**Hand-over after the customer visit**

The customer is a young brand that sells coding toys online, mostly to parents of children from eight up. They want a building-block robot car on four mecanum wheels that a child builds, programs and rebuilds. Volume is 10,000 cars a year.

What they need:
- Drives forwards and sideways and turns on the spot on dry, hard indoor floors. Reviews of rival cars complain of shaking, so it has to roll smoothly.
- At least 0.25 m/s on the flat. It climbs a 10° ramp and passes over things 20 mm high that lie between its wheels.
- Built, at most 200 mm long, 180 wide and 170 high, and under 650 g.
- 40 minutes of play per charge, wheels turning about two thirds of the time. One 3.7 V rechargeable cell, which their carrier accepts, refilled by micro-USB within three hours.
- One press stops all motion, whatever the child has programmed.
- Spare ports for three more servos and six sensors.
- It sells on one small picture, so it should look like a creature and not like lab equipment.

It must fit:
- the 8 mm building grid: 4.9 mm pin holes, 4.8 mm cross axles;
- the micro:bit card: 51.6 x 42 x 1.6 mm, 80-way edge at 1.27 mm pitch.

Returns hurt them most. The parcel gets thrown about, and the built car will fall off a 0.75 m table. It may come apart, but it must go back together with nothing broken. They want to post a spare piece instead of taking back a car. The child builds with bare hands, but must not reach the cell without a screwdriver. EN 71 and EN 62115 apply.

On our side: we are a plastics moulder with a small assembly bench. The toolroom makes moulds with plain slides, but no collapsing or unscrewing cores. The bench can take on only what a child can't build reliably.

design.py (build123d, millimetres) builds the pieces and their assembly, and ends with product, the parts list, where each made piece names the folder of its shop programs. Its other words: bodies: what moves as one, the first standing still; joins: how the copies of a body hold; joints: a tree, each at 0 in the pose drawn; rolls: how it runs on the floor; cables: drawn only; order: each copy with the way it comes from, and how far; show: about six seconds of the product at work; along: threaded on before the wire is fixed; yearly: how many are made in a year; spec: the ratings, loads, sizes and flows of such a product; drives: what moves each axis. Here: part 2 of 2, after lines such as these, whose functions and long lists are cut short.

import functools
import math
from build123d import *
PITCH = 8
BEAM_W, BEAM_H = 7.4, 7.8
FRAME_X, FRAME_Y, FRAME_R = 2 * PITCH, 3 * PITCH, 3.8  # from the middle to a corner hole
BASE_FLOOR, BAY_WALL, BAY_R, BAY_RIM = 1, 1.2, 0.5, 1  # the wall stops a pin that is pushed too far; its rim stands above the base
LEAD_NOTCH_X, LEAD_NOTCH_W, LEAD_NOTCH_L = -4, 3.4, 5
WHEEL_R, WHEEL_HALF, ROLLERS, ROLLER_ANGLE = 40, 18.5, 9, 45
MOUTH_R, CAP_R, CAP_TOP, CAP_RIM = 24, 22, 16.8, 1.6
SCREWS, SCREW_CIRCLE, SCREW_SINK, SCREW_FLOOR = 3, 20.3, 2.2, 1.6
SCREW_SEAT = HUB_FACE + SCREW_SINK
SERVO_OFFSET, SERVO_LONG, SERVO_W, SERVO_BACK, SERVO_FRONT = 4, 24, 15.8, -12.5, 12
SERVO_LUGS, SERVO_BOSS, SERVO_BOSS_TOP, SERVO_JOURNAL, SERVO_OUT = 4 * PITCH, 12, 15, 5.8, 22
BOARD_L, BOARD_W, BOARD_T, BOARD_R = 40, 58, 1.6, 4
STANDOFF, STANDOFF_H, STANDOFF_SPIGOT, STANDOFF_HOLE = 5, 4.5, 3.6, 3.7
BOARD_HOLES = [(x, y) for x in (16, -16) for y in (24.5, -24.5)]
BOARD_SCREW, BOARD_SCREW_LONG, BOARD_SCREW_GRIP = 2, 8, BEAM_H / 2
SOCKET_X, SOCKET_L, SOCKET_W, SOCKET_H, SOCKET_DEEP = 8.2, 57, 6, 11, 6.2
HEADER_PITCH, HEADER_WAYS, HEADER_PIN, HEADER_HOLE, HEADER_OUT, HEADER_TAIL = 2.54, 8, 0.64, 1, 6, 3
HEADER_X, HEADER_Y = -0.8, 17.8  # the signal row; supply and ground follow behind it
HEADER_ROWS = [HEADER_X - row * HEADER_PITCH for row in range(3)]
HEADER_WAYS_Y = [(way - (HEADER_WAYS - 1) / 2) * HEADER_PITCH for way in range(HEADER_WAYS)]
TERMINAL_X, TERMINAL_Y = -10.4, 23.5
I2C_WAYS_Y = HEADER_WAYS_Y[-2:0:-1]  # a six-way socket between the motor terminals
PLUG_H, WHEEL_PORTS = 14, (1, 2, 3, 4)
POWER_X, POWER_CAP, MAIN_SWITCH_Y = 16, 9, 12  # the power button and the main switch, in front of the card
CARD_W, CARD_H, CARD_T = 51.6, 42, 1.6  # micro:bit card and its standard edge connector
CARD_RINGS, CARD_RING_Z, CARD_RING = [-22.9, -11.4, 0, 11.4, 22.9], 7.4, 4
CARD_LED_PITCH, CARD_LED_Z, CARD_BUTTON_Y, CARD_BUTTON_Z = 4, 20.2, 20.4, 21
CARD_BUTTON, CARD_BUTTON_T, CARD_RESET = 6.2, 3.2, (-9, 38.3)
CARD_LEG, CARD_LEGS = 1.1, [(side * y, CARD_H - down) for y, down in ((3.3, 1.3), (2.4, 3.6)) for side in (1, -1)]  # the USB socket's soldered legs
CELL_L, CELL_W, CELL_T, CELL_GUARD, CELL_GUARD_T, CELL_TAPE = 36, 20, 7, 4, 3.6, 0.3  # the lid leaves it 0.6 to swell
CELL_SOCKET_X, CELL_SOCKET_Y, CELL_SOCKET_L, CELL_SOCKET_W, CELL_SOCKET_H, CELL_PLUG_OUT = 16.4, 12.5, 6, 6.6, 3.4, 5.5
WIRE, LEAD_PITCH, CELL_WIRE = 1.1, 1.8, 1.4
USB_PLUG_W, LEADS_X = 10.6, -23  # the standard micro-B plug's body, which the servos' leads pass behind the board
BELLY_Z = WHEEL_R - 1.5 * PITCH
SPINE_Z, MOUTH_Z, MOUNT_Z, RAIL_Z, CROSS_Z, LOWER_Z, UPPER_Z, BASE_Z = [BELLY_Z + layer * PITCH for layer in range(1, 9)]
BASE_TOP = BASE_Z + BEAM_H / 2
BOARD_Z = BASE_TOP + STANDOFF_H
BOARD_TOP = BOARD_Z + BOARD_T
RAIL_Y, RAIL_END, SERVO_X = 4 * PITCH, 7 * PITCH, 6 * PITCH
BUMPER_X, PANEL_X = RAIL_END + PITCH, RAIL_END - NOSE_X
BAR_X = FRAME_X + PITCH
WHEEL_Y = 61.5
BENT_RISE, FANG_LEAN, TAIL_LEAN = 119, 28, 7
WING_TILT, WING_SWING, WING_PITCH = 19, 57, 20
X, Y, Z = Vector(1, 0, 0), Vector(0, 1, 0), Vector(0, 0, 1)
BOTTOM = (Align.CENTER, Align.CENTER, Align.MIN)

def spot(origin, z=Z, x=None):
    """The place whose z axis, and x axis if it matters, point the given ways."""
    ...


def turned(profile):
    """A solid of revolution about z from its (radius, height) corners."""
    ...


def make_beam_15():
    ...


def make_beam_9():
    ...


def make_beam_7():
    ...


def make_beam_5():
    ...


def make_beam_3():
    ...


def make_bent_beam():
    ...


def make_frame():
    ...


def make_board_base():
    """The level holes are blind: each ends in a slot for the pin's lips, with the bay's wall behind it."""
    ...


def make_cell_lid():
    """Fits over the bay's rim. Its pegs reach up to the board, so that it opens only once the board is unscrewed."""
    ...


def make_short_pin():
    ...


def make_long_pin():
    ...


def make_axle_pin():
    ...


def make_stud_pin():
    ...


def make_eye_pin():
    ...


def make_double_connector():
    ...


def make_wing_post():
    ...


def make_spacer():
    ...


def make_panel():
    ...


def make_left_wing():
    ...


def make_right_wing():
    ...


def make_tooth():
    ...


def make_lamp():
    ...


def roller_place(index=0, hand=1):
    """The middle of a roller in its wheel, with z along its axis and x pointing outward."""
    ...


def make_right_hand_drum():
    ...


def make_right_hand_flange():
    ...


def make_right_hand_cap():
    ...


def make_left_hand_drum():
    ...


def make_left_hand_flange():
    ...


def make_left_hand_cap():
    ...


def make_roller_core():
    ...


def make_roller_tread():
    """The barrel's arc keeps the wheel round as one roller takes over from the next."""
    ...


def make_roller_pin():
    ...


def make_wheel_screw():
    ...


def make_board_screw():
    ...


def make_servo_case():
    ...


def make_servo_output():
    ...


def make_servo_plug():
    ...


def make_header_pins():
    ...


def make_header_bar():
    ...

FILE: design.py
def make_card_socket():
    with BuildPart() as socket:
        Box(SOCKET_W, SOCKET_L, SOCKET_H, align=BOTTOM)
        fillet(socket.edges().filter_by(Axis.Z), 0.8)
        with Locations((0, 0, SOCKET_H - SOCKET_DEEP)):
            Box(CARD_T - 0.04, CARD_W + 0.04, SOCKET_DEEP, align=BOTTOM, mode=Mode.SUBTRACT)  # the contacts grip the card's edge
        chamfer(socket.faces().sort_by(Axis.Z)[-1].inner_wires()[0].edges(), 0.5)
    return socket.part


def make_motor_terminal():
    with BuildPart() as terminal:
        Box(5, 7, 4, align=BOTTOM)
        with Locations((0, -0.8, 4)):
            Box(1.8, 4.4, 7.6, align=BOTTOM)
        fillet(terminal.faces().sort_by(Axis.Z)[-1].edges(), 0.5)
        with Locations(*[spot((x, 3.5, 1.8), Y) for x in (-1.27, 1.27)]):
            Hole(0.7, 4)
    return terminal.part


def make_power_button():
    with BuildPart() as button:
        Box(6, 6, 4, align=BOTTOM)
        Cylinder(1.75, 8, align=BOTTOM)
        with Locations((0, 0, 7)):
            Cylinder(POWER_CAP / 2, 5, align=BOTTOM)
        fillet(button.edges().sort_by(Axis.Z)[-1], 0.5)
    return button.part


def make_main_switch():
    with BuildPart() as switch:
        Box(3.9, 4.9, 1.6, align=BOTTOM)
        with GridLocations(0, 1.27, 1, 4):
            Box(6, 0.4, 0.3, align=BOTTOM)
    return switch.part


def make_standoff():
    with BuildPart() as standoff:
        add(turned([(BOARD_SCREW / 2, -STANDOFF_H), (STANDOFF / 2, -STANDOFF_H), (STANDOFF / 2, 0), (STANDOFF_SPIGOT / 2, 0),
                    (STANDOFF_SPIGOT / 2, BOARD_T - 0.1), (BOARD_SCREW / 2, BOARD_T - 0.1)]))
    return standoff.part


def make_expansion_board():
    with BuildPart() as board:
        with BuildSketch():
            RectangleRounded(BOARD_L, BOARD_W, BOARD_R)
            with Locations(*BOARD_HOLES):
                Circle(STANDOFF_HOLE / 2, mode=Mode.SUBTRACT)
            with Locations(*[(x, side * HEADER_Y + y) for x in HEADER_ROWS for side in (1, -1) for y in HEADER_WAYS_Y],
                           *[(TERMINAL_X, y) for y in I2C_WAYS_Y]):
                Circle(HEADER_HOLE / 2, mode=Mode.SUBTRACT)
        extrude(amount=BOARD_T)
    return board.part


def make_cell():
    with BuildPart() as cell:
        with Locations((0, CELL_GUARD / 2, 0)):
            Box(CELL_W, CELL_L - CELL_GUARD, CELL_T, align=BOTTOM)
        fillet(cell.edges().filter_by(Axis.Y), 1.5)
    return cell.part


def make_cell_guard():
    with BuildPart() as guard:
        with Locations((0, (CELL_GUARD - CELL_L) / 2, CELL_T / 2)):
            Box(CELL_W - 1.5, CELL_GUARD, CELL_GUARD_T)
        fillet(guard.faces().sort_by(Axis.Y)[0].edges(), 0.5)
    return guard.part


def make_cell_tape():
    with BuildPart() as tape:
        with Locations((0, CELL_GUARD / 2, 0)):
            Box(16, 28, CELL_TAPE, align=BOTTOM)
    return tape.part


def make_cell_socket():
    """Hangs under the board, its mouth toward -x."""
    with BuildPart() as socket:
        Box(CELL_SOCKET_L, CELL_SOCKET_W, CELL_SOCKET_H)
        with Locations((-1, 0, 0)):
            Box(CELL_SOCKET_L - 2, CELL_SOCKET_W - 1.4, 2.4, mode=Mode.SUBTRACT)
        with Locations((-1, 0, -1.5)):
            Box(CELL_SOCKET_L - 2, 1.3, 1, mode=Mode.SUBTRACT)  # keyway
    return socket.part


def make_cell_plug():
    with BuildPart() as plug:
        with Locations((-2, 0, 0)):
            Box(CELL_SOCKET_L, CELL_SOCKET_W - 1.36, 2.44)
        with Locations((0.6 - CELL_PLUG_OUT, 0, 0)):
            Box(1.2, CELL_SOCKET_W, 2.44)  # grip
        with Locations((-1, 0, -1.3)):
            Box(CELL_SOCKET_L - 2, 1.2, 0.6)  # key
    return plug.part


# The card stands on its contact edge at z = 0, its display toward +x

def on_card(*places, face=1):
    return Locations(*[spot((face * CARD_T / 2, y, z), X * face) for y, z in places])


def make_card():
    with BuildPart() as card:
        with BuildSketch(Plane.YZ):
            RectangleRounded(CARD_W, CARD_H, 2.5, align=(Align.CENTER, Align.MIN))
            with Locations(*[(y, CARD_RING_Z) for y in CARD_RINGS]):
                Circle(CARD_RING / 2 + 0.7, mode=Mode.SUBTRACT)
            with Locations(*CARD_LEGS):
                Circle(CARD_LEG / 2 + 0.05, mode=Mode.SUBTRACT)
        extrude(amount=CARD_T / 2, both=True)
        with on_card((15.5, 30.5), face=-1):
            Box(6, 6, 0.9, align=BOTTOM)  # processor and radio
        with on_card((-14, 28), face=-1):
            Box(5, 5, 0.9, align=BOTTOM)  # USB interface
        with on_card((21.5, 17), face=-1):
            Box(2, 2, 0.9, align=BOTTOM)  # accelerometer and compass
    return card.part


def make_card_rings():
    with BuildPart() as rings:
        with BuildSketch(Plane.YZ):
            with Locations(*[(y, CARD_RING_Z) for y in CARD_RINGS]):
                Circle(CARD_RING / 2 + 0.7)
                Circle(CARD_RING / 2, mode=Mode.SUBTRACT)
        extrude(amount=CARD_T / 2, both=True)
    return rings.part


def make_card_display():
    with BuildPart() as display:
        with on_card((0, CARD_LED_Z)):
            with GridLocations(CARD_LED_PITCH, CARD_LED_PITCH, 5, 5):
                Box(0.9, 1.8, 0.7, align=BOTTOM)
    return display.part


def make_card_switch():
    with BuildPart() as switch:
        Box(CARD_BUTTON, CARD_BUTTON, CARD_BUTTON_T, align=BOTTOM)
        with GridLocations(4.4, CARD_BUTTON + 0.8, 2, 2):
            Box(0.7, 0.9, 1.4, align=BOTTOM)
        with Locations((0, 0, CARD_BUTTON_T)):
            with GridLocations(4.4, 4.4, 2, 2):
                Cylinder(0.5, 0.3, align=BOTTOM)
        add(make_card_button(), mode=Mode.SUBTRACT)
    return switch.part


def make_card_button():
    with BuildPart() as button:
        with Locations((0, 0, CARD_BUTTON_T - 1)):
            Cylinder(2.2, 0.6, align=BOTTOM)  # captive under the switch's lid
            Cylinder(1.75, 2.1, align=BOTTOM)
        fillet(button.edges().sort_by(Axis.Z)[-1], 0.3)
    return button.part


def make_card_usb():
    with BuildPart() as usb:
        with BuildSketch(Plane.XY.offset(CARD_H - 4.2)):
            with Locations((-CARD_T / 2 - 1.3, 0)):
                RectangleRounded(2.6, 7.5, 0.8)
        extrude(amount=5.4)
        with BuildSketch(Plane.YZ.offset(CARD_T / 2 + 0.1)):
            with Locations(*CARD_LEGS):
                Circle(CARD_LEG / 2)
        extrude(amount=-CARD_T - 1)
        with BuildSketch(Plane.XY.offset(CARD_H + 1.2)):
            with Locations((-CARD_T / 2 - 1.3, 0)):
                RectangleRounded(1.9, 6.9, 0.5)  # micro-USB B mouth
        extrude(amount=-3.5, mode=Mode.SUBTRACT)
    return usb.part


def make_card_battery_socket():
    with BuildPart() as socket:
        with on_card((-18.5, CARD_H - 3.4), face=-1):
            Box(8, 7.6, 5.5, align=BOTTOM)
        with Locations((-CARD_T / 2 - 2.9, -18.5, CARD_H)):
            Box(3.8, 6, 10, mode=Mode.SUBTRACT)  # JST PH mouth
    return socket.part


# Where the pieces go

SIDES = (1, -1)  # left, right; or front, rear
CORNERS = [(1, 1), (-1, 1), (1, -1), (-1, -1)]  # end and side of servo ports 1 to 4
WHEEL_NAMES = ["left front", "left rear", "right front", "right rear"]
WHEEL_TURNS = [228, 102, 172, 53]
HALF = PITCH / 2


def across(x, z, holes=Z):
    """A beam that lies across the car."""
    return spot((x, 0, z), holes, Y)


def servo_place(end, side):
    return spot((end * SERVO_X + SERVO_OFFSET, side * RAIL_Y, WHEEL_R), Y * side)


servos = [servo_place(*corner) for corner in CORNERS]
outputs = [place * Rot(0, 0, turn) for place, turn in zip(servos, WHEEL_TURNS)]
wheels = [place * Pos(0, 0, WHEEL_Y - RAIL_Y) for place in outputs]
hands = [end * side for end, side in CORNERS]
caps = [place * Pos(0, 0, CAP_TOP) for place in wheels]
rollers = [place * roller_place(k, hand) for place, hand in zip(wheels, hands) for k in range(ROLLERS)]
wheel_screws = [place * Rot(0, 0, k * 360 / SCREWS) * spot((SCREW_CIRCLE, 0, SCREW_SEAT), -Z) for place in wheels for k in range(SCREWS)]


def of_hand(places, hand):
    return [place for place, its in zip(places, hands) if its == hand]


def wing_links(side):
    """From the tail bars out: the post, the axle pin in it, the two eye pins and the wing."""
    post = spot((-BAR_X - PITCH, side * PITCH, UPPER_Z), X * side, Z) * Rot(0, 0, -WING_TILT)
    up = Plane(post).x_dir
    swivel = spot(post.position + up * 2 * PITCH, up, X) * Rot(0, 0, side * WING_SWING)
    out = Plane(swivel).x_dir
    knuckle = spot(swivel.position + out * PITCH, out * side, up.cross(out) * side) * Rot(0, 0, WING_PITCH)
    along = Plane(knuckle).x_dir
    wing = spot(knuckle.position + along * (HALF + 0.2), out.cross(along) * side, out)
    return post, spot(post.position + up * 1.5 * PITCH, up, X), swivel, knuckle, wing


posts, post_pins, swivels, knuckles, wings = zip(*map(wing_links, SIDES))
bent_beams = [spot((PANEL_X, side * RAIL_Y, LOWER_Z), -Y) * Rot(0, 0, BENT_RISE) for side in SIDES]
teeth = ([spot((BUMPER_X + PITCH, side * FRAME_Y, RAIL_Z), X, -Z) * Rot(0, 0, -side * FANG_LEAN) for side in SIDES]
         + [spot((-BAR_X - 3 * PITCH, side * 2 * PITCH, BASE_Z), Z, -X) * Rot(0, 0, side * TAIL_LEAN) for side in SIDES])
board = Pos(0, 0, BOARD_Z)
card = Pos(SOCKET_X, 0, BOARD_TOP + SOCKET_H - SOCKET_DEEP)
card_switches = [card * spot((face * CARD_T / 2, y, z), X * face) for y, z, face in ((CARD_BUTTON_Y, CARD_BUTTON_Z, 1), (-CARD_BUTTON_Y, CARD_BUTTON_Z, 1), (*CARD_RESET, -1))]
headers = [Pos(x, side * HEADER_Y, BOARD_TOP) for x in HEADER_ROWS for side in SIDES]
plugs = [Pos(HEADER_ROWS[1], HEADER_Y + HEADER_WAYS_Y[port], BOARD_TOP + HEADER_PITCH) for port in WHEEL_PORTS]
tape = Pos(0, 0, BASE_Z - BEAM_H / 2 + BASE_FLOOR)
cell = tape * Pos(0, 0, CELL_TAPE)
cell_socket = spot((CELL_SOCKET_X, CELL_SOCKET_Y, BOARD_Z - CELL_SOCKET_H / 2), Z, Y)  # along the board's front edge, behind the base's wall

# Pins and connectors by their job: each has its place, and the copies whose holes it goes into; a long pin's ribs grip the middle one of its three
RAILS, SPINE = {1: "Beam 15-1", -1: "Beam 15-2"}, "Beam 15-3"
CROSS_BEAMS, BELLY_BEAMS = {1: "Beam 9-1", -1: "Beam 9-2"}, {1: "Beam 9-3", -1: "Beam 9-4"}
BEARERS, GRILLE, MOUTH = {1: "Beam 7-1", -1: "Beam 7-2"}, "Beam 7-3", "Beam 3-1"
LIGHT_BAR, BONNET_BAR, TAIL_BARS = "Lime beam 5-1", "Lime beam 5-2", ["Lime beam 5-3", "Lime beam 5-4"]
BONNET, TAIL_PANEL, LOWER, UPPER, BASE = "Panel-1", "Panel-2", "Frame-1", "Frame-2", "Board base-1"
BOARD, CONNECTOR, WINGS = "Expansion board-1", "Double connector-1", {1: "Left wing-1", -1: "Right wing-1"}
kit = {"Short pin": {}, "Long pin": {}, "Axle pin": {}, "Stud pin": {}, "Eye pin": {}}


def fit(kind, job, place, *into):
    """Lists one more copy of a kind of pin and gives its name."""
    name = f"{kind}-{len(kit[kind]) + 1}"
    kit[kind][name] = (job, place, into)
    return name


def pins(*job):
    """The names of the pins whose job begins with these words."""
    return [name for kind in kit.values() for name, (its, _, _) in kind.items() if its[:len(job)] == job]


def places(kind):
    return [place for _, place, _ in kit[kind].values()]


for n, (end, side) in enumerate(CORNERS, 1):
    mount, servo, rail = f"Yellow beam 5-{n}", f"Servo case-{n}", RAILS[side]
    fit("Short pin", ("mount", n, "down"), Pos(end * BUMPER_X, side * RAIL_Y, MOUNT_Z - HALF), mount, servo)
    fit("Short pin", ("mount", n, "up"), Pos(end * RAIL_END, side * RAIL_Y, MOUNT_Z + HALF), mount, rail)
    fit("Long pin", ("mount", n, "down"), Pos(end * (BUMPER_X - SERVO_LUGS), side * RAIL_Y, MOUNT_Z - HALF), servo, mount, rail)
    fit("Short pin", ("rail", side), Pos(end * FRAME_X, side * RAIL_Y, RAIL_Z + HALF), rail, CROSS_BEAMS[end])
    fit("Short pin", ("belly",), Pos(end * BUMPER_X, side * RAIL_Y, BELLY_Z + HALF), servo, BELLY_BEAMS[end])
    fit("Long pin", ("tower",), Pos(end * FRAME_X, side * FRAME_Y, CROSS_Z + HALF), CROSS_BEAMS[end], LOWER, UPPER)
    fit("Short pin", ("base",), Pos(end * FRAME_X, side * PITCH, UPPER_Z + HALF), UPPER, BASE)
for n, side in enumerate(SIDES, 1):
    y = side * PITCH
    fit("Long pin", ("spine",), Pos(side * RAIL_END, 0, SPINE_Z + HALF), SPINE, f"Spacer-{n}", BEARERS[side])
    # bonnet, grille and mouth
    fit("Short pin", ("bonnet bar",), spot((FRAME_X + HALF, 2 * y, LOWER_Z), X), LOWER, BONNET_BAR)
    fit("Short pin", ("light bar",), spot((FRAME_X + HALF, 2 * y, BASE_Z), X), BASE, LIGHT_BAR)
    fit("Stud pin", ("stud",), spot((BAR_X + PITCH, y, LOWER_Z + HALF), -Z), CONNECTOR)
    grille_eye = fit("Eye pin", ("grille eye",), Pos(RAIL_END, 2 * y, RAIL_Z), GRILLE)
    fit("Long pin", ("bonnet",), spot((RAIL_END, 2 * y, RAIL_Z + HALF), -Z), BONNET, grille_eye, BEARERS[1])
    mouth_eye = fit("Eye pin", ("mouth eye",), Pos(RAIL_END, y, MOUTH_Z), MOUTH)
    fit("Short pin", ("mouth",), Pos(RAIL_END, y, MOUTH_Z + HALF), BEARERS[1], mouth_eye)
    fit("Axle pin", ("fang", side), teeth[n - 1] * spot((0, 0, -HALF), -Z), GRILLE)
    fit("Axle pin", ("bent beam", side), bent_beams[n - 1] * spot((0, 0, side * HALF), Z * side), BONNET)
    # tail panel
    panel_eye = fit("Eye pin", ("panel eye", side), spot((-PANEL_X, side * RAIL_Y, CROSS_Z), Z, -Y * side), TAIL_PANEL)
    fit("Short pin", ("tail panel",), Pos(-PANEL_X, side * RAIL_Y, RAIL_Z + HALF), RAILS[side], panel_eye)
    fit("Short pin", ("rear bearer",), Pos(-RAIL_END, 2 * y, MOUNT_Z + HALF), TAIL_PANEL, BEARERS[-1])
    # tail bars, tail lights and wings
    fit("Short pin", ("tail bar",), spot((-FRAME_X - HALF, 2 * y, UPPER_Z), X), UPPER, TAIL_BARS[0])
    fit("Long pin", ("post",), spot((-BAR_X - HALF, y, UPPER_Z), -X), TAIL_BARS[0], f"Wing post-{n}", TAIL_BARS[1])
    light_eye = fit("Eye pin", ("light eye",), Pos(-BAR_X - 3 * PITCH, 2 * y, UPPER_Z), TAIL_BARS[1])
    fit("Axle pin", ("tail light", side), teeth[n + 1] * spot((0, 0, -HALF), -Z), light_eye)
    knuckle = fit("Eye pin", ("knuckle", side), knuckles[n - 1], WINGS[side])
    swivel = fit("Eye pin", ("swivel", side), swivels[n - 1], knuckle)
    fit("Axle pin", ("wing", side), post_pins[n - 1], swivel)

if __name__ == "__main__":
    beam_15, beam_9, beam_7, beam_5 = make_beam_15(), make_beam_9(), make_beam_7(), make_beam_5()
    frame, panel, bent_beam, tooth, lamp = make_frame(), make_panel(), make_bent_beam(), make_tooth(), make_lamp()
    short_pin, long_pin, axle_pin, stud_pin, eye_pin = make_short_pin(), make_long_pin(), make_axle_pin(), make_stud_pin(), make_eye_pin()
    wing_post, spacer, servo_case, servo_output, servo_plug = make_wing_post(), make_spacer(), make_servo_case(), make_servo_output(), make_servo_plug()
    right_drum, right_flange, right_cap = make_right_hand_drum(), make_right_hand_flange(), make_right_hand_cap()
    left_drum, left_flange, left_cap = make_left_hand_drum(), make_left_hand_flange(), make_left_hand_cap()
    core, tread, roller_pin, wheel_screw = make_roller_core(), make_roller_tread(), make_roller_pin(), make_wheel_screw()
    standoff, board_screw, header_bar, header_pins, terminal = make_standoff(), make_board_screw(), make_header_bar(), make_header_pins(), make_motor_terminal()
    card_switch, card_button = make_card_switch(), make_card_button()
    assembly = Compound(children=[
        *[Pos(0, side * RAIL_Y, RAIL_Z) * beam_15 for side in SIDES],  # Beam 15
        Pos(0, 0, SPINE_Z) * beam_15,  # Beam 15-3
        *[across(end * FRAME_X, CROSS_Z) * beam_9 for end in SIDES],  # Beam 9
        *[across(end * BUMPER_X, BELLY_Z) * beam_9 for end in SIDES],  # Beam 9
        *[across(end * RAIL_END, MOUNT_Z) * beam_7 for end in SIDES],  # Beam 7
        across(BUMPER_X, RAIL_Z, X) * beam_7,  # Beam 7-3
        *[Pos(end * SERVO_X, side * RAIL_Y, MOUNT_Z) * beam_5 for end, side in CORNERS],  # Yellow beam 5
        *[across(BAR_X, z, X) * beam_5 for z in (BASE_Z, LOWER_Z)],  # Lime beam 5
        *[across(x, UPPER_Z, X) * beam_5 for x in (-BAR_X, -BAR_X - 2 * PITCH)],  # Lime beam 5
        across(BUMPER_X, MOUTH_Z, X) * make_beam_3(),  # Beam 3-1
        *[Pos(0, 0, z) * frame for z in (LOWER_Z, UPPER_Z)],  # Frame
        Pos(0, 0, BASE_Z) * make_board_base(),  # Board base-1
        Pos(PANEL_X, 0, LOWER_Z) * panel,  # Panel-1
        spot((-PANEL_X, 0, CROSS_Z), Z, -X) * panel,  # Panel-2
        *[place * bent_beam for place in bent_beams],  # Bent beam
        wings[0] * make_left_wing(),  # Left wing-1
        wings[1] * make_right_wing(),  # Right wing-1
        *[place * wing_post for place in posts],  # Wing post
        *[place * tooth for place in teeth],  # Tooth
        *[spot((BAR_X + HALF, k * PITCH, BASE_Z), X) * lamp for k in (-1, 0, 1)],  # Lamp
        across(BAR_X + PITCH, LOWER_Z) * make_double_connector(),  # Double connector-1
        *[Pos(end * RAIL_END, 0, MOUTH_Z) * spacer for end in SIDES],  # Spacer
        *[place * short_pin for place in places("Short pin")],  # Short pin
        *[place * long_pin for place in places("Long pin")],  # Long pin
        *[place * axle_pin for place in places("Axle pin")],  # Axle pin
        *[place * stud_pin for place in places("Stud pin")],  # Stud pin
        *[place * eye_pin for place in places("Eye pin")],  # Eye pin
        *[place * servo_case for place in servos],  # Servo case
        *[place * servo_output for place in outputs],  # Servo output
        *[place * servo_plug for place in plugs],  # Servo plug
        *[place * right_drum for place in of_hand(wheels, 1)],  # Right-hand drum
        *[place * left_drum for place in of_hand(wheels, -1)],  # Left-hand drum
        *[place * right_flange for place in of_hand(wheels, 1)],  # Right-hand flange
        *[place * left_flange for place in of_hand(wheels, -1)],  # Left-hand flange
        *[place * right_cap for place in of_hand(caps, 1)],  # Right-hand cap
        *[place * left_cap for place in of_hand(caps, -1)],  # Left-hand cap
        *[place * core for place in rollers],  # Roller core
        *[place * tread for place in rollers],  # Roller tread
        *[place * roller_pin for place in rollers],  # Roller pin
        *[place * wheel_screw for place in wheel_screws],  # Wheel screw
        board * make_expansion_board(),  # Expansion board-1
        *[board * Pos(x, y) * standoff for x, y in BOARD_HOLES],  # Standoff
        *[spot((x, y, BASE_TOP - BOARD_SCREW_GRIP), -Z) * board_screw for x, y in BOARD_HOLES],  # Board screw
        Pos(SOCKET_X, 0, BOARD_TOP) * make_card_socket(),  # Card socket-1
        headers[0] * header_bar,  # Blue header-1
        headers[1] * header_bar,  # Yellow header-1
        *[place * header_bar for place in headers[2:4]],  # Red header
        *[place * header_bar for place in headers[4:]],  # Black header
        headers[0] * header_pins,  # Blue header pins-1
        headers[1] * header_pins,  # Yellow header pins-1
        *[place * header_pins for place in headers[2:4]],  # Red header pins
        *[place * header_pins for place in headers[4:]],  # Black header pins
        *[spot((TERMINAL_X, side * TERMINAL_Y, BOARD_TOP), Z, X * side) * terminal for side in SIDES],  # Motor terminal
        Pos(POWER_X, 0, BOARD_TOP) * make_power_button(),  # Power button-1
        Pos(POWER_X, MAIN_SWITCH_Y, BOARD_TOP) * make_main_switch(),  # Main switch-1
        Pos(0, 0, BASE_TOP) * make_cell_lid(),  # Cell lid-1
        tape * make_cell_tape(),  # Cell tape-1
        cell * make_cell(),  # Cell-1
        cell * make_cell_guard(),  # Cell guard-1
        cell_socket * make_cell_socket(),  # Cell socket-1
        cell_socket * make_cell_plug(),  # Cell plug-1
        card * make_card(),  # Card-1
        card * make_card_rings(),  # Card rings-1
        card * make_card_display(),  # Card display-1
        *[place * card_switch for place in card_switches],  # Card switch
        *[place * card_button for place in card_switches],  # Card button
        card * make_card_usb(),  # Card USB socket-1
        card * make_card_battery_socket(),  # Card battery socket-1
    ])


# The product

def copies(piece, count, first=1):
    return [f"{piece}-{n}" for n in range(first, first + count)]


def wheel_piece(index, part):
    """The name of a wheel's drum, flange or cap."""
    hand = hands[index]
    return f"{'Right' if hand > 0 else 'Left'}-hand {part}-{hands[:index + 1].count(hand)}"


def of_wheel(index, piece, count):
    return copies(piece, count, index * count + 1)


def moulded(folder, material, finish):
    return {"folder": folder, "material": material, "finish": finish}


def bought(name, material, finish, grams, **more):
    return {"bought": name, "material": material, "finish": finish, "grams": grams, **more}


LIME, YELLOW, GREY, BLACK, BLUE = "#a2cf2e plastic", "#fbd825 plastic", "#b4b8b6 plastic", "#161616 plastic", "#1a6fd0 plastic"
WHITE, RED, RUBY, ACETAL = "#f4f4f0 plastic", "#d9261c plastic", "#b5130f plastic", "acetal (POM)"  # the ruby is tinted and clear
SERVO = "building-block hobby servo, turns on and on, 4.8 V, 0.049 N m, 70 rpm, 0.55 A stalled"
CARD = "micro:bit v1 microcontroller card, 3.3 V"
CELL = "high-rate lithium polymer pouch cell 702035, 3.7 V, 400 mAh, 20 C, with an 8 A protection board that has its own thermistor"
HEADER_BARS = ["Blue header-1", "Yellow header-1", *copies("Red header", 2), *copies("Black header", 2)]
HEADER_PINS = [bar.replace("header", "header pins") for bar in HEADER_BARS]
CARD_PARTS = ["Card-1", "Card rings-1", "Card display-1", *copies("Card switch", 3), *copies("Card button", 3), "Card USB socket-1", "Card battery socket-1"]

pieces = {
    "Beam 15": moulded("beam_15", "ABS", LIME),
    "Beam 9": moulded("beam_9", "ABS", LIME),
    "Beam 7": moulded("beam_7", "ABS", LIME),
    "Yellow beam 5": moulded("beam_5", "ABS", YELLOW),
    "Lime beam 5": moulded("beam_5", "ABS", LIME),
    "Beam 3": moulded("beam_3", "ABS", YELLOW),
    "Bent beam": moulded("bent_beam", "ABS", YELLOW),
    "Frame": moulded("frame", "ABS", GREY),
    "Board base": moulded("board_base", "ABS", GREY),
    "Cell lid": moulded("cell_lid", "ABS", BLACK),
    "Panel": moulded("panel", "ABS", YELLOW),
    "Left wing": moulded("left_wing", "ABS", LIME),
    "Right wing": moulded("right_wing", "ABS", LIME),
    "Wing post": moulded("wing_post", "ABS", BLACK),
    "Spacer": moulded("spacer", "ABS", BLACK),
    "Tooth": moulded("tooth", "PC", RUBY),
    "Lamp": moulded("lamp", "PC", RUBY),
    "Short pin": moulded("short_pin", ACETAL, BLACK),
    "Long pin": moulded("long_pin", ACETAL, BLUE),
    "Axle pin": moulded("axle_pin", ACETAL, BLUE),
    "Stud pin": moulded("stud_pin", ACETAL, GREY),
    "Eye pin": moulded("eye_pin", ACETAL, BLACK),
    "Double connector": moulded("double_connector", ACETAL, BLACK),
    **{f"{hand.title()}-hand {part}": moulded(f"{hand}_hand_{part}", "ABS", finish)
       for hand in ("right", "left") for part, finish in (("drum", YELLOW), ("flange", YELLOW), ("cap", BLACK))},
    "Roller core": moulded("roller_core", ACETAL, WHITE),
    "Roller tread": moulded("roller_tread", "TPE", "black rubber"),
    "Roller pin": {"folder": "roller_pin", "material": "bolt steel 23MnB4", "finish": "nickel"},
    "Expansion board": {"folder": "expansion_board", "material": "FR4", "finish": "white solder mask"},
    "Wheel screw": {"bought": "TAPPING 2.2x9.5"},
    "Board screw": {"bought": f"ISO7045 M{BOARD_SCREW}x{BOARD_SCREW_LONG}"},  # with a locking patch on its thread
    "Servo case": bought(SERVO, "ABS", LIME, 12),
    "Servo output": bought(SERVO, ACETAL, WHITE, 0.6),
    "Servo plug": bought("servo plug, 3-way, 2.54 mm, 3 A", "PA6, brass contacts", BLACK, 0.4),
    "Standoff": bought("solder-on round standoff M2 x 4.5", "tinned brass", "nickel", 0.7,
                       threads=[{"male": False, "d": BOARD_SCREW, "pitch": 0.4, "from": [0, 0, -STANDOFF_H], "to": [0, 0, BOARD_T - 0.1]}]),
    "Card socket": bought("micro:bit edge connector, 80-way, 1.27 mm, upright, surface mount", "PBT, bronze contacts", "#f2d748 plastic", 4.5),
    **{f"{colour} header{part}": bought(f"{colour.lower()} pin header 1x8, 2.54 mm pitch, straight, 3 A", material, finish, grams)
       for colour, plastic in (("Blue", BLUE), ("Yellow", YELLOW), ("Red", RED), ("Black", BLACK))
       for part, material, finish, grams in (("", "PBT", plastic, 0.16), (" pins", "tinned brass", "nickel", 0.32))},
    "Motor terminal": bought("lever terminal, 2-way, 2.54 mm, surface mount, 2 A", "PA6, steel spring", WHITE, 0.4),
    "Power button": bought("push button 6 x 6, surface mount, with a round red cap", "PA6, steel spring", RED, 0.5),
    "Main switch": bought("P-channel power transistor, SO-8, 12 V, 10 A", "epoxy, tinned copper", BLACK, 0.08),
    "Cell": bought(CELL, "foil pouch, lithium polymer", "silver foil", 10),
    "Cell guard": bought(CELL, "circuit board under polyimide tape", "yellow tape", 0.7),
    "Cell tape": bought("double-sided foam tape 28 x 16 x 0.3", "foam", "white foam", 0.05),
    "Cell socket": bought("wire-to-board socket, 2-way, 2 mm, side entry, keyed, 6.5 A", "PA6, brass contacts", WHITE, 0.2),
    "Cell plug": bought("wire-to-board plug, 2-way, 2 mm, keyed, 6.5 A", "PA6, brass contacts", WHITE, 0.1),
    "Card": bought(CARD, "FR4", "#23282a paint", 6.5),
    "Card rings": bought(CARD, "gold-plated copper", "gold", 0.3),
    "Card display": bought(CARD, "epoxy", "#efe9c8 plastic", 0.1),
    "Card switch": bought(CARD, "steel", "#8d7466 paint", 0.25),
    "Card button": bought(CARD, "PA6", BLACK, 0.02),
    "Card USB socket": bought(CARD, "steel", "nickel", 0.3),
    "Card battery socket": bought(CARD, "PA6", WHITE, 0.4),
}

joins = [
    *[[pin, other, "press" if other in into[1:-1] else "snap"] for kind in kit.values() for pin, (_, _, into) in kind.items() for other in into],
    *[[CONNECTOR, other, "snap"] for other in (BONNET_BAR, BONNET)],
    *[[*pins(job, side), other, "press"] for n, side in enumerate(SIDES, 1)
      for job, other in (("fang", f"Tooth-{n}"), ("tail light", f"Tooth-{n + 2}"), ("bent beam", f"Bent beam-{n}"), ("wing", f"Wing post-{n}"))],
    *[[lamp, LIGHT_BAR, "snap"] for lamp in copies("Lamp", 3)],
    *[[f"Servo output-{w + 1}", wheel_piece(w, "drum"), "press"] for w in range(4)],
    *[[wheel_piece(w, "cap"), wheel_piece(w, "drum"), "snap"] for w in range(4)],
    *[[f"Roller tread-{n}", f"Roller core-{n}", "overmould"] for n in range(1, len(rollers) + 1)],
    *[[pin, wheel_piece(w, "drum"), "press"] for w in range(4) for pin in of_wheel(w, "Roller pin", ROLLERS)],
    *[[part, BOARD, "solder"] for part in ("Card socket-1", "Cell socket-1", "Power button-1", "Main switch-1", *HEADER_PINS, *copies("Motor terminal", 2), *copies("Standoff", 4))],
    *[[bar, its_pins, "press"] for bar, its_pins in zip(HEADER_BARS, HEADER_PINS)],
    *[[part, "Card-1", "solder"] for part in ("Card display-1", *copies("Card switch", 3), "Card USB socket-1", "Card battery socket-1")],
    ["Card rings-1", "Card-1", "solder"],
    ["Cell guard-1", "Cell-1", "solder"],
    # the plugs and the card are held by spring contacts
    *[[plug, f"{colour} header pins-1", "press"] for plug in copies("Servo plug", 4) for colour in ("Blue", "Red", "Black")],
    ["Card-1", "Card socket-1", "press"],
    ["Cell plug-1", "Cell socket-1", "press"],
    ["Cell tape-1", BASE, "glue"],
    ["Cell-1", "Cell tape-1", "glue"],
]

bodies = {"chassis": [RAILS[1]]}
joints, drives = [], []
for w, name in enumerate(WHEEL_NAMES):
    bodies[f"{name} wheel"] = [f"Servo output-{w + 1}", *(wheel_piece(w, part) for part in ("drum", "flange", "cap")),
                               *of_wheel(w, "Wheel screw", SCREWS), *of_wheel(w, "Roller pin", ROLLERS)]
    joints.append({"name": name, "type": "hinge", "on": "chassis", "moves": f"{name} wheel", "at": wheels[w].position, "axis": Y})
    drives.append({"joint": name, "by": [f"Servo case-{w + 1}", f"Servo output-{w + 1}"], "rated": 0.016, "peak": 0.049, "speed": 420})  # rated: a third of stall, an estimate
    for k in range(ROLLERS):
        n, roller = w * ROLLERS + k, f"{name} roller {k + 1}"
        bodies[roller] = [f"Roller core-{n + 1}", f"Roller tread-{n + 1}"]
        joints.append({"name": roller, "type": "hinge", "on": f"{name} wheel", "moves": roller, "at": rollers[n].position, "axis": Plane(rollers[n]).z_dir})

def ribbon(path):
    """The brown, red and orange wires of a servo's lead, side by side; the path is the brown one's and starts in the plug."""
    points = [Vector(point) for point in path]
    turns = [((b - a).normalized() + (c - b).normalized()).normalized() for a, b, c in zip(points[1:], points[2:], points[3:-1])]
    ways = [Z, Z, *turns, *[(points[-1] - points[-2]).normalized()] * 2]
    sides = []
    for point, way in zip(points, ways):  # down to the chassis, the four leads lie face to face
        sides.append((Y.cross(way) if point.Z > LOWER_Z else sides[-1] - way * sides[-1].dot(way)).normalized())
    spreads = [HEADER_PITCH, HEADER_PITCH, 2, 1.5] + [WIRE + 0.05] * len(points)
    return [{"d": WIRE, "finish": finish, "through": [["chassis", point + side * (spread * lane), way] for point, side, spread, way in zip(points, sides, spreads, ways)]}
            for lane, finish in enumerate(("#5a2a20 plastic", "#d42a1a plastic", "#f08a1c plastic"))]


def servo_lead(index):
    """From the plug over the board, down beside the charging plug, under it and between the wing posts, through a slack loop and into the servo's back."""
    (end, side), top = CORNERS[index], plugs[index].position + Vector(-HEADER_PITCH, 0, PLUG_H)
    lane, beside, shaft = (index - 1.5) * LEAD_PITCH, USB_PLUG_W / 2 + (index + 1) * LEAD_PITCH, WIRE - BAR_X - PITCH
    slack = [[(-31, -3, 67), (-24, -1, 61), (-10, 8, 56), (8, 14, 52), (26, 10, 48), (42, 8, 43), (46, 12, 41)],
             [(-33, -1, 64), (-36, 5, 57), (-22, 20, 50), (-4, 24, 42), (7, 24, 35), (8, 17, 28), (-6, 13, 27), (-28, 9, 32), (-42, 8, 37), (-46, 12, 39)],
             [(-30, 1, 56), (-19, -7, 48), (6, -10, 43), (26, -8, 42), (42, -8, 41), (46, -12, 40)],
             [(-29, 4, 57), (-18, 5, 48), (-2, 6, 46), (8, 1, 46), (5, -6, 42), (-23, -6, 40), (-41, -7, 41), (-46, -11, 41)]][index]
    back = Vector(end * (SERVO_X - 1), side * (RAIL_Y + SERVO_BACK), WHEEL_R)
    return ribbon([top - Z * 1.5, top, top + Vector(-1.4, 0, 3.4), top + Vector(-5, -0.6, 4.8), (-18, (top.Y + beside) / 2, 119), (LEADS_X + 1, beside, 110),
                   (LEADS_X, beside, 99), (-27, lane + 3.5, 92.5), (shaft, lane, UPPER_Z + 2), (shaft, lane, UPPER_Z - 6), *slack, back - Y * (side * 1.5), back])


def cell_lead(lane, finish):
    """55 long: out of the bay's notch, between the lid's corner and a standoff, along the base's top face and up into the plug."""
    low, guard, plug = BASE_TOP + 1, cell.position.Z + (CELL_T + CELL_GUARD_T) / 2, (cell_socket * Pos(-CELL_PLUG_OUT, 0, 0)).position
    path = [((LEAD_NOTCH_X, CELL_GUARD - CELL_L / 2 - 1.1, guard), Z - Y), ((LEAD_NOTCH_X, -20, low), -Y), ((LEAD_NOTCH_X + 5.3, -25.3, low), X),
            ((13.1, -21.4, low), X + Y), ((plug.X, -13, low), Y), ((plug.X, 0.5, low), Y), (plug, Y)]
    return {"d": CELL_WIRE, "finish": finish,
            "through": [["chassis", Vector(point) + way.cross(Z).normalized() * lane * (CELL_WIRE + 0.1) / 2, way.normalized()] for point, way in path]}


def put(names, way=None, travel=20):
    step = {"put": [names] if isinstance(names, str) else list(names)}
    return step if way is None else {**step, "from": way, "travel": travel}


def group(name, *steps):
    return {"group": name, "steps": list(steps)}


def wheel_steps(w):
    """The drum lies hub up. The pins are pressed into it and stand by themselves, the rollers slide down them, and the flange's funnels gather the free ends."""
    name, axis = WHEEL_NAMES[w], Plane(wheels[w]).z_dir
    ways = {n + 1: -Plane(rollers[n]).z_dir for n in range(w * ROLLERS, (w + 1) * ROLLERS)}
    for n, way in ways.items():
        yield group(f"roller {n}", put(f"Roller core-{n}"), put(f"Roller tread-{n}", way, 45))
    steps = [put(wheel_piece(w, "drum")), *[put(f"Roller pin-{n}", way, 45) for n, way in ways.items()], *[put(f"@roller {n}", way, 45) for n, way in ways.items()]]
    yield group(f"{name} wheel", *steps, put(wheel_piece(w, "flange"), -axis), put(of_wheel(w, "Wheel screw", SCREWS), -axis), put(wheel_piece(w, "cap"), axis))


def wing_steps(n, side):
    (swivel,), (knuckle,) = pins("swivel", side), pins("knuckle", side)
    up = Plane(swivels[n]).z_dir
    return [put(pins("wing", side), up),
            group(f"wing {n + 1}", put(WINGS[side]), put(knuckle, -Plane(knuckles[n]).x_dir), put(swivel, -Plane(swivels[n]).x_dir)),
            put(f"@wing {n + 1}", up, 30)]


order = [
    # the chassis
    *[group(f"mount {n}", put(f"Yellow beam 5-{n}"), put(pins("mount", n, "down"), -Z, 30), put(pins("mount", n, "up"), Z)) for n in (1, 2, 3, 4)],
    *[group(f"rail {n}", put(RAILS[side]), put(f"@mount {2 * n - 1}", -Z), put(f"@mount {2 * n}", -Z), put(pins("rail", side), Z)) for n, side in enumerate(SIDES, 1)],
    put("@rail 1"), put(CROSS_BEAMS.values(), Z), put("@rail 2", -Z, 30),
    *[put([f"Servo case-{n}", f"Servo output-{n}"], -Z) for n in (1, 2, 3, 4)],
    put(pins("belly"), -Z), put(BELLY_BEAMS.values(), -Z),
    group("tail panel", put(TAIL_PANEL), *[put(pins("panel eye", side), Y * side) for side in SIDES], put(pins("rear bearer"), -Z), put(BEARERS[-1], -Z)),
    put(pins("tail panel"), Z), put("@tail panel", Z, 30),
    # the tower and the nose
    put(pins("tower"), Z), put(LOWER, Z, 25), put(UPPER, Z),
    put(pins("bonnet bar"), X), put(BONNET_BAR, X), put(CONNECTOR, X), put(pins("stud"), Z),
    group("bonnet", put(BONNET), put(pins("bonnet"), -Z), put(pins("grille eye"), -Z), put(BEARERS[1], -Z), put(pins("mouth"), -Z), put(pins("mouth eye"), -Z)),
    put("@bonnet", X, 40), put(GRILLE, X), put(MOUTH, X),
    group("spine", put(SPINE), put(pins("spine"), Z), put(copies("Spacer", 2), Z)),
    put("@spine", -Z, 40),
    put(pins("fang"), X), put(copies("Tooth", 2), X),
    *[step for n, side in enumerate(SIDES, 1) for step in (put(pins("bent beam", side), Y * side), put(f"Bent beam-{n}", Y * side))],
    # the tail
    put(pins("tail bar"), -X), put(TAIL_BARS[0], -X), put(pins("post"), -X), put(copies("Wing post", 2), -X), put(TAIL_BARS[1], -X),
    put(pins("light eye"), -X), put(pins("tail light"), Z), put(copies("Tooth", 2, 3), Z),
    # the controller
    group("base", put(BASE), put("Cell tape-1", Z), put(["Cell-1", "Cell guard-1"], Z), put("Cell lid-1", Z)),
    # the cell's leads are long enough to be plugged in with the board lying face down beside the base
    group("board", put(BOARD), put(copies("Standoff", 4), -Z), put("Cell socket-1", -Z), put("Card socket-1", Z), put(copies("Motor terminal", 2), Z),
          put(["Power button-1", "Main switch-1"], Z),
          *[put(header, Z) for header in zip(HEADER_BARS, HEADER_PINS)], put("Cell plug-1", -Y, 5)),
    group("controller", put("@base"), put("@board", Z), put(copies("Board screw", 4), -Z)),
    put(pins("base"), Z), put("@controller", Z, 40),
    put(pins("light bar"), X), put(LIGHT_BAR, X), *[put(lamp, X) for lamp in copies("Lamp", 3)],
    *[step for n, side in enumerate(SIDES) for step in wing_steps(n, side)],
    *[put(plug, Z) for plug in copies("Servo plug", 4)],
    put(CARD_PARTS, Z),
    # the wheels
    *[step for w in range(4) for step in wheel_steps(w)],
    *[put(f"@{name} wheel", Y * side) for name, (_, side) in zip(WHEEL_NAMES, CORNERS)],
]

product = {
    "name": "Building-block mecanum wheel robot car",
    "yearly": 10000,
    "pieces": pieces,
    "bodies": bodies,
    "joins": joins,
    "joints": joints,
    "drives": drives,
    "rolls": {"along": [1, 0, 0], "wheels": [[name, *of_wheel(w, "Roller tread", ROLLERS)] for w, name in enumerate(WHEEL_NAMES)]},
    # Supply rails: USB, 5 V, 0.26 A into the charger; cell, 3.7 V, 8 A at most, by two leads to the cell socket and the main switch;
    # 5.0 V, 3.4 A at most, from the step-up converter through a resettable fuse that holds 2.6 A, to the servo ports and the motor driver;
    # 3.3 V, 0.6 A from the regulator, which sits before that fuse, to the helper controller and through a diode to the card.
    # Servos 1 to 4, 0.1 A running and 0.55 A stalled each, have their drivers inside and take ground, 5 V and a pulse by one three-wire lead each from ports 1 to 4.
    # All four stalled take 2.3 A at 5 V, which is 4.3 A from the cell. When all reverse at once, the converter holds the cell to 6.3 A and the rail dips to 4.2 V.
    # The card's buttons and motion sensors need no cable. One press of the power button opens the main switch and cuts all drives, whatever the programs do.
    "cables": [*[wire for index in range(4) for wire in servo_lead(index)], cell_lead(-1, "red plastic"), cell_lead(1, "black plastic")],
    "order": order,
    "show": [{"light": True, "seconds": 0.5}, {"move": {"roll": 400}, "seconds": 2.5}, {"move": {"roll": 0}, "seconds": 2.5}],
    "spec": {"size": [176, 160, 150], "grams": 520, "volts": 3.7, "run_hours": 0.67},
}
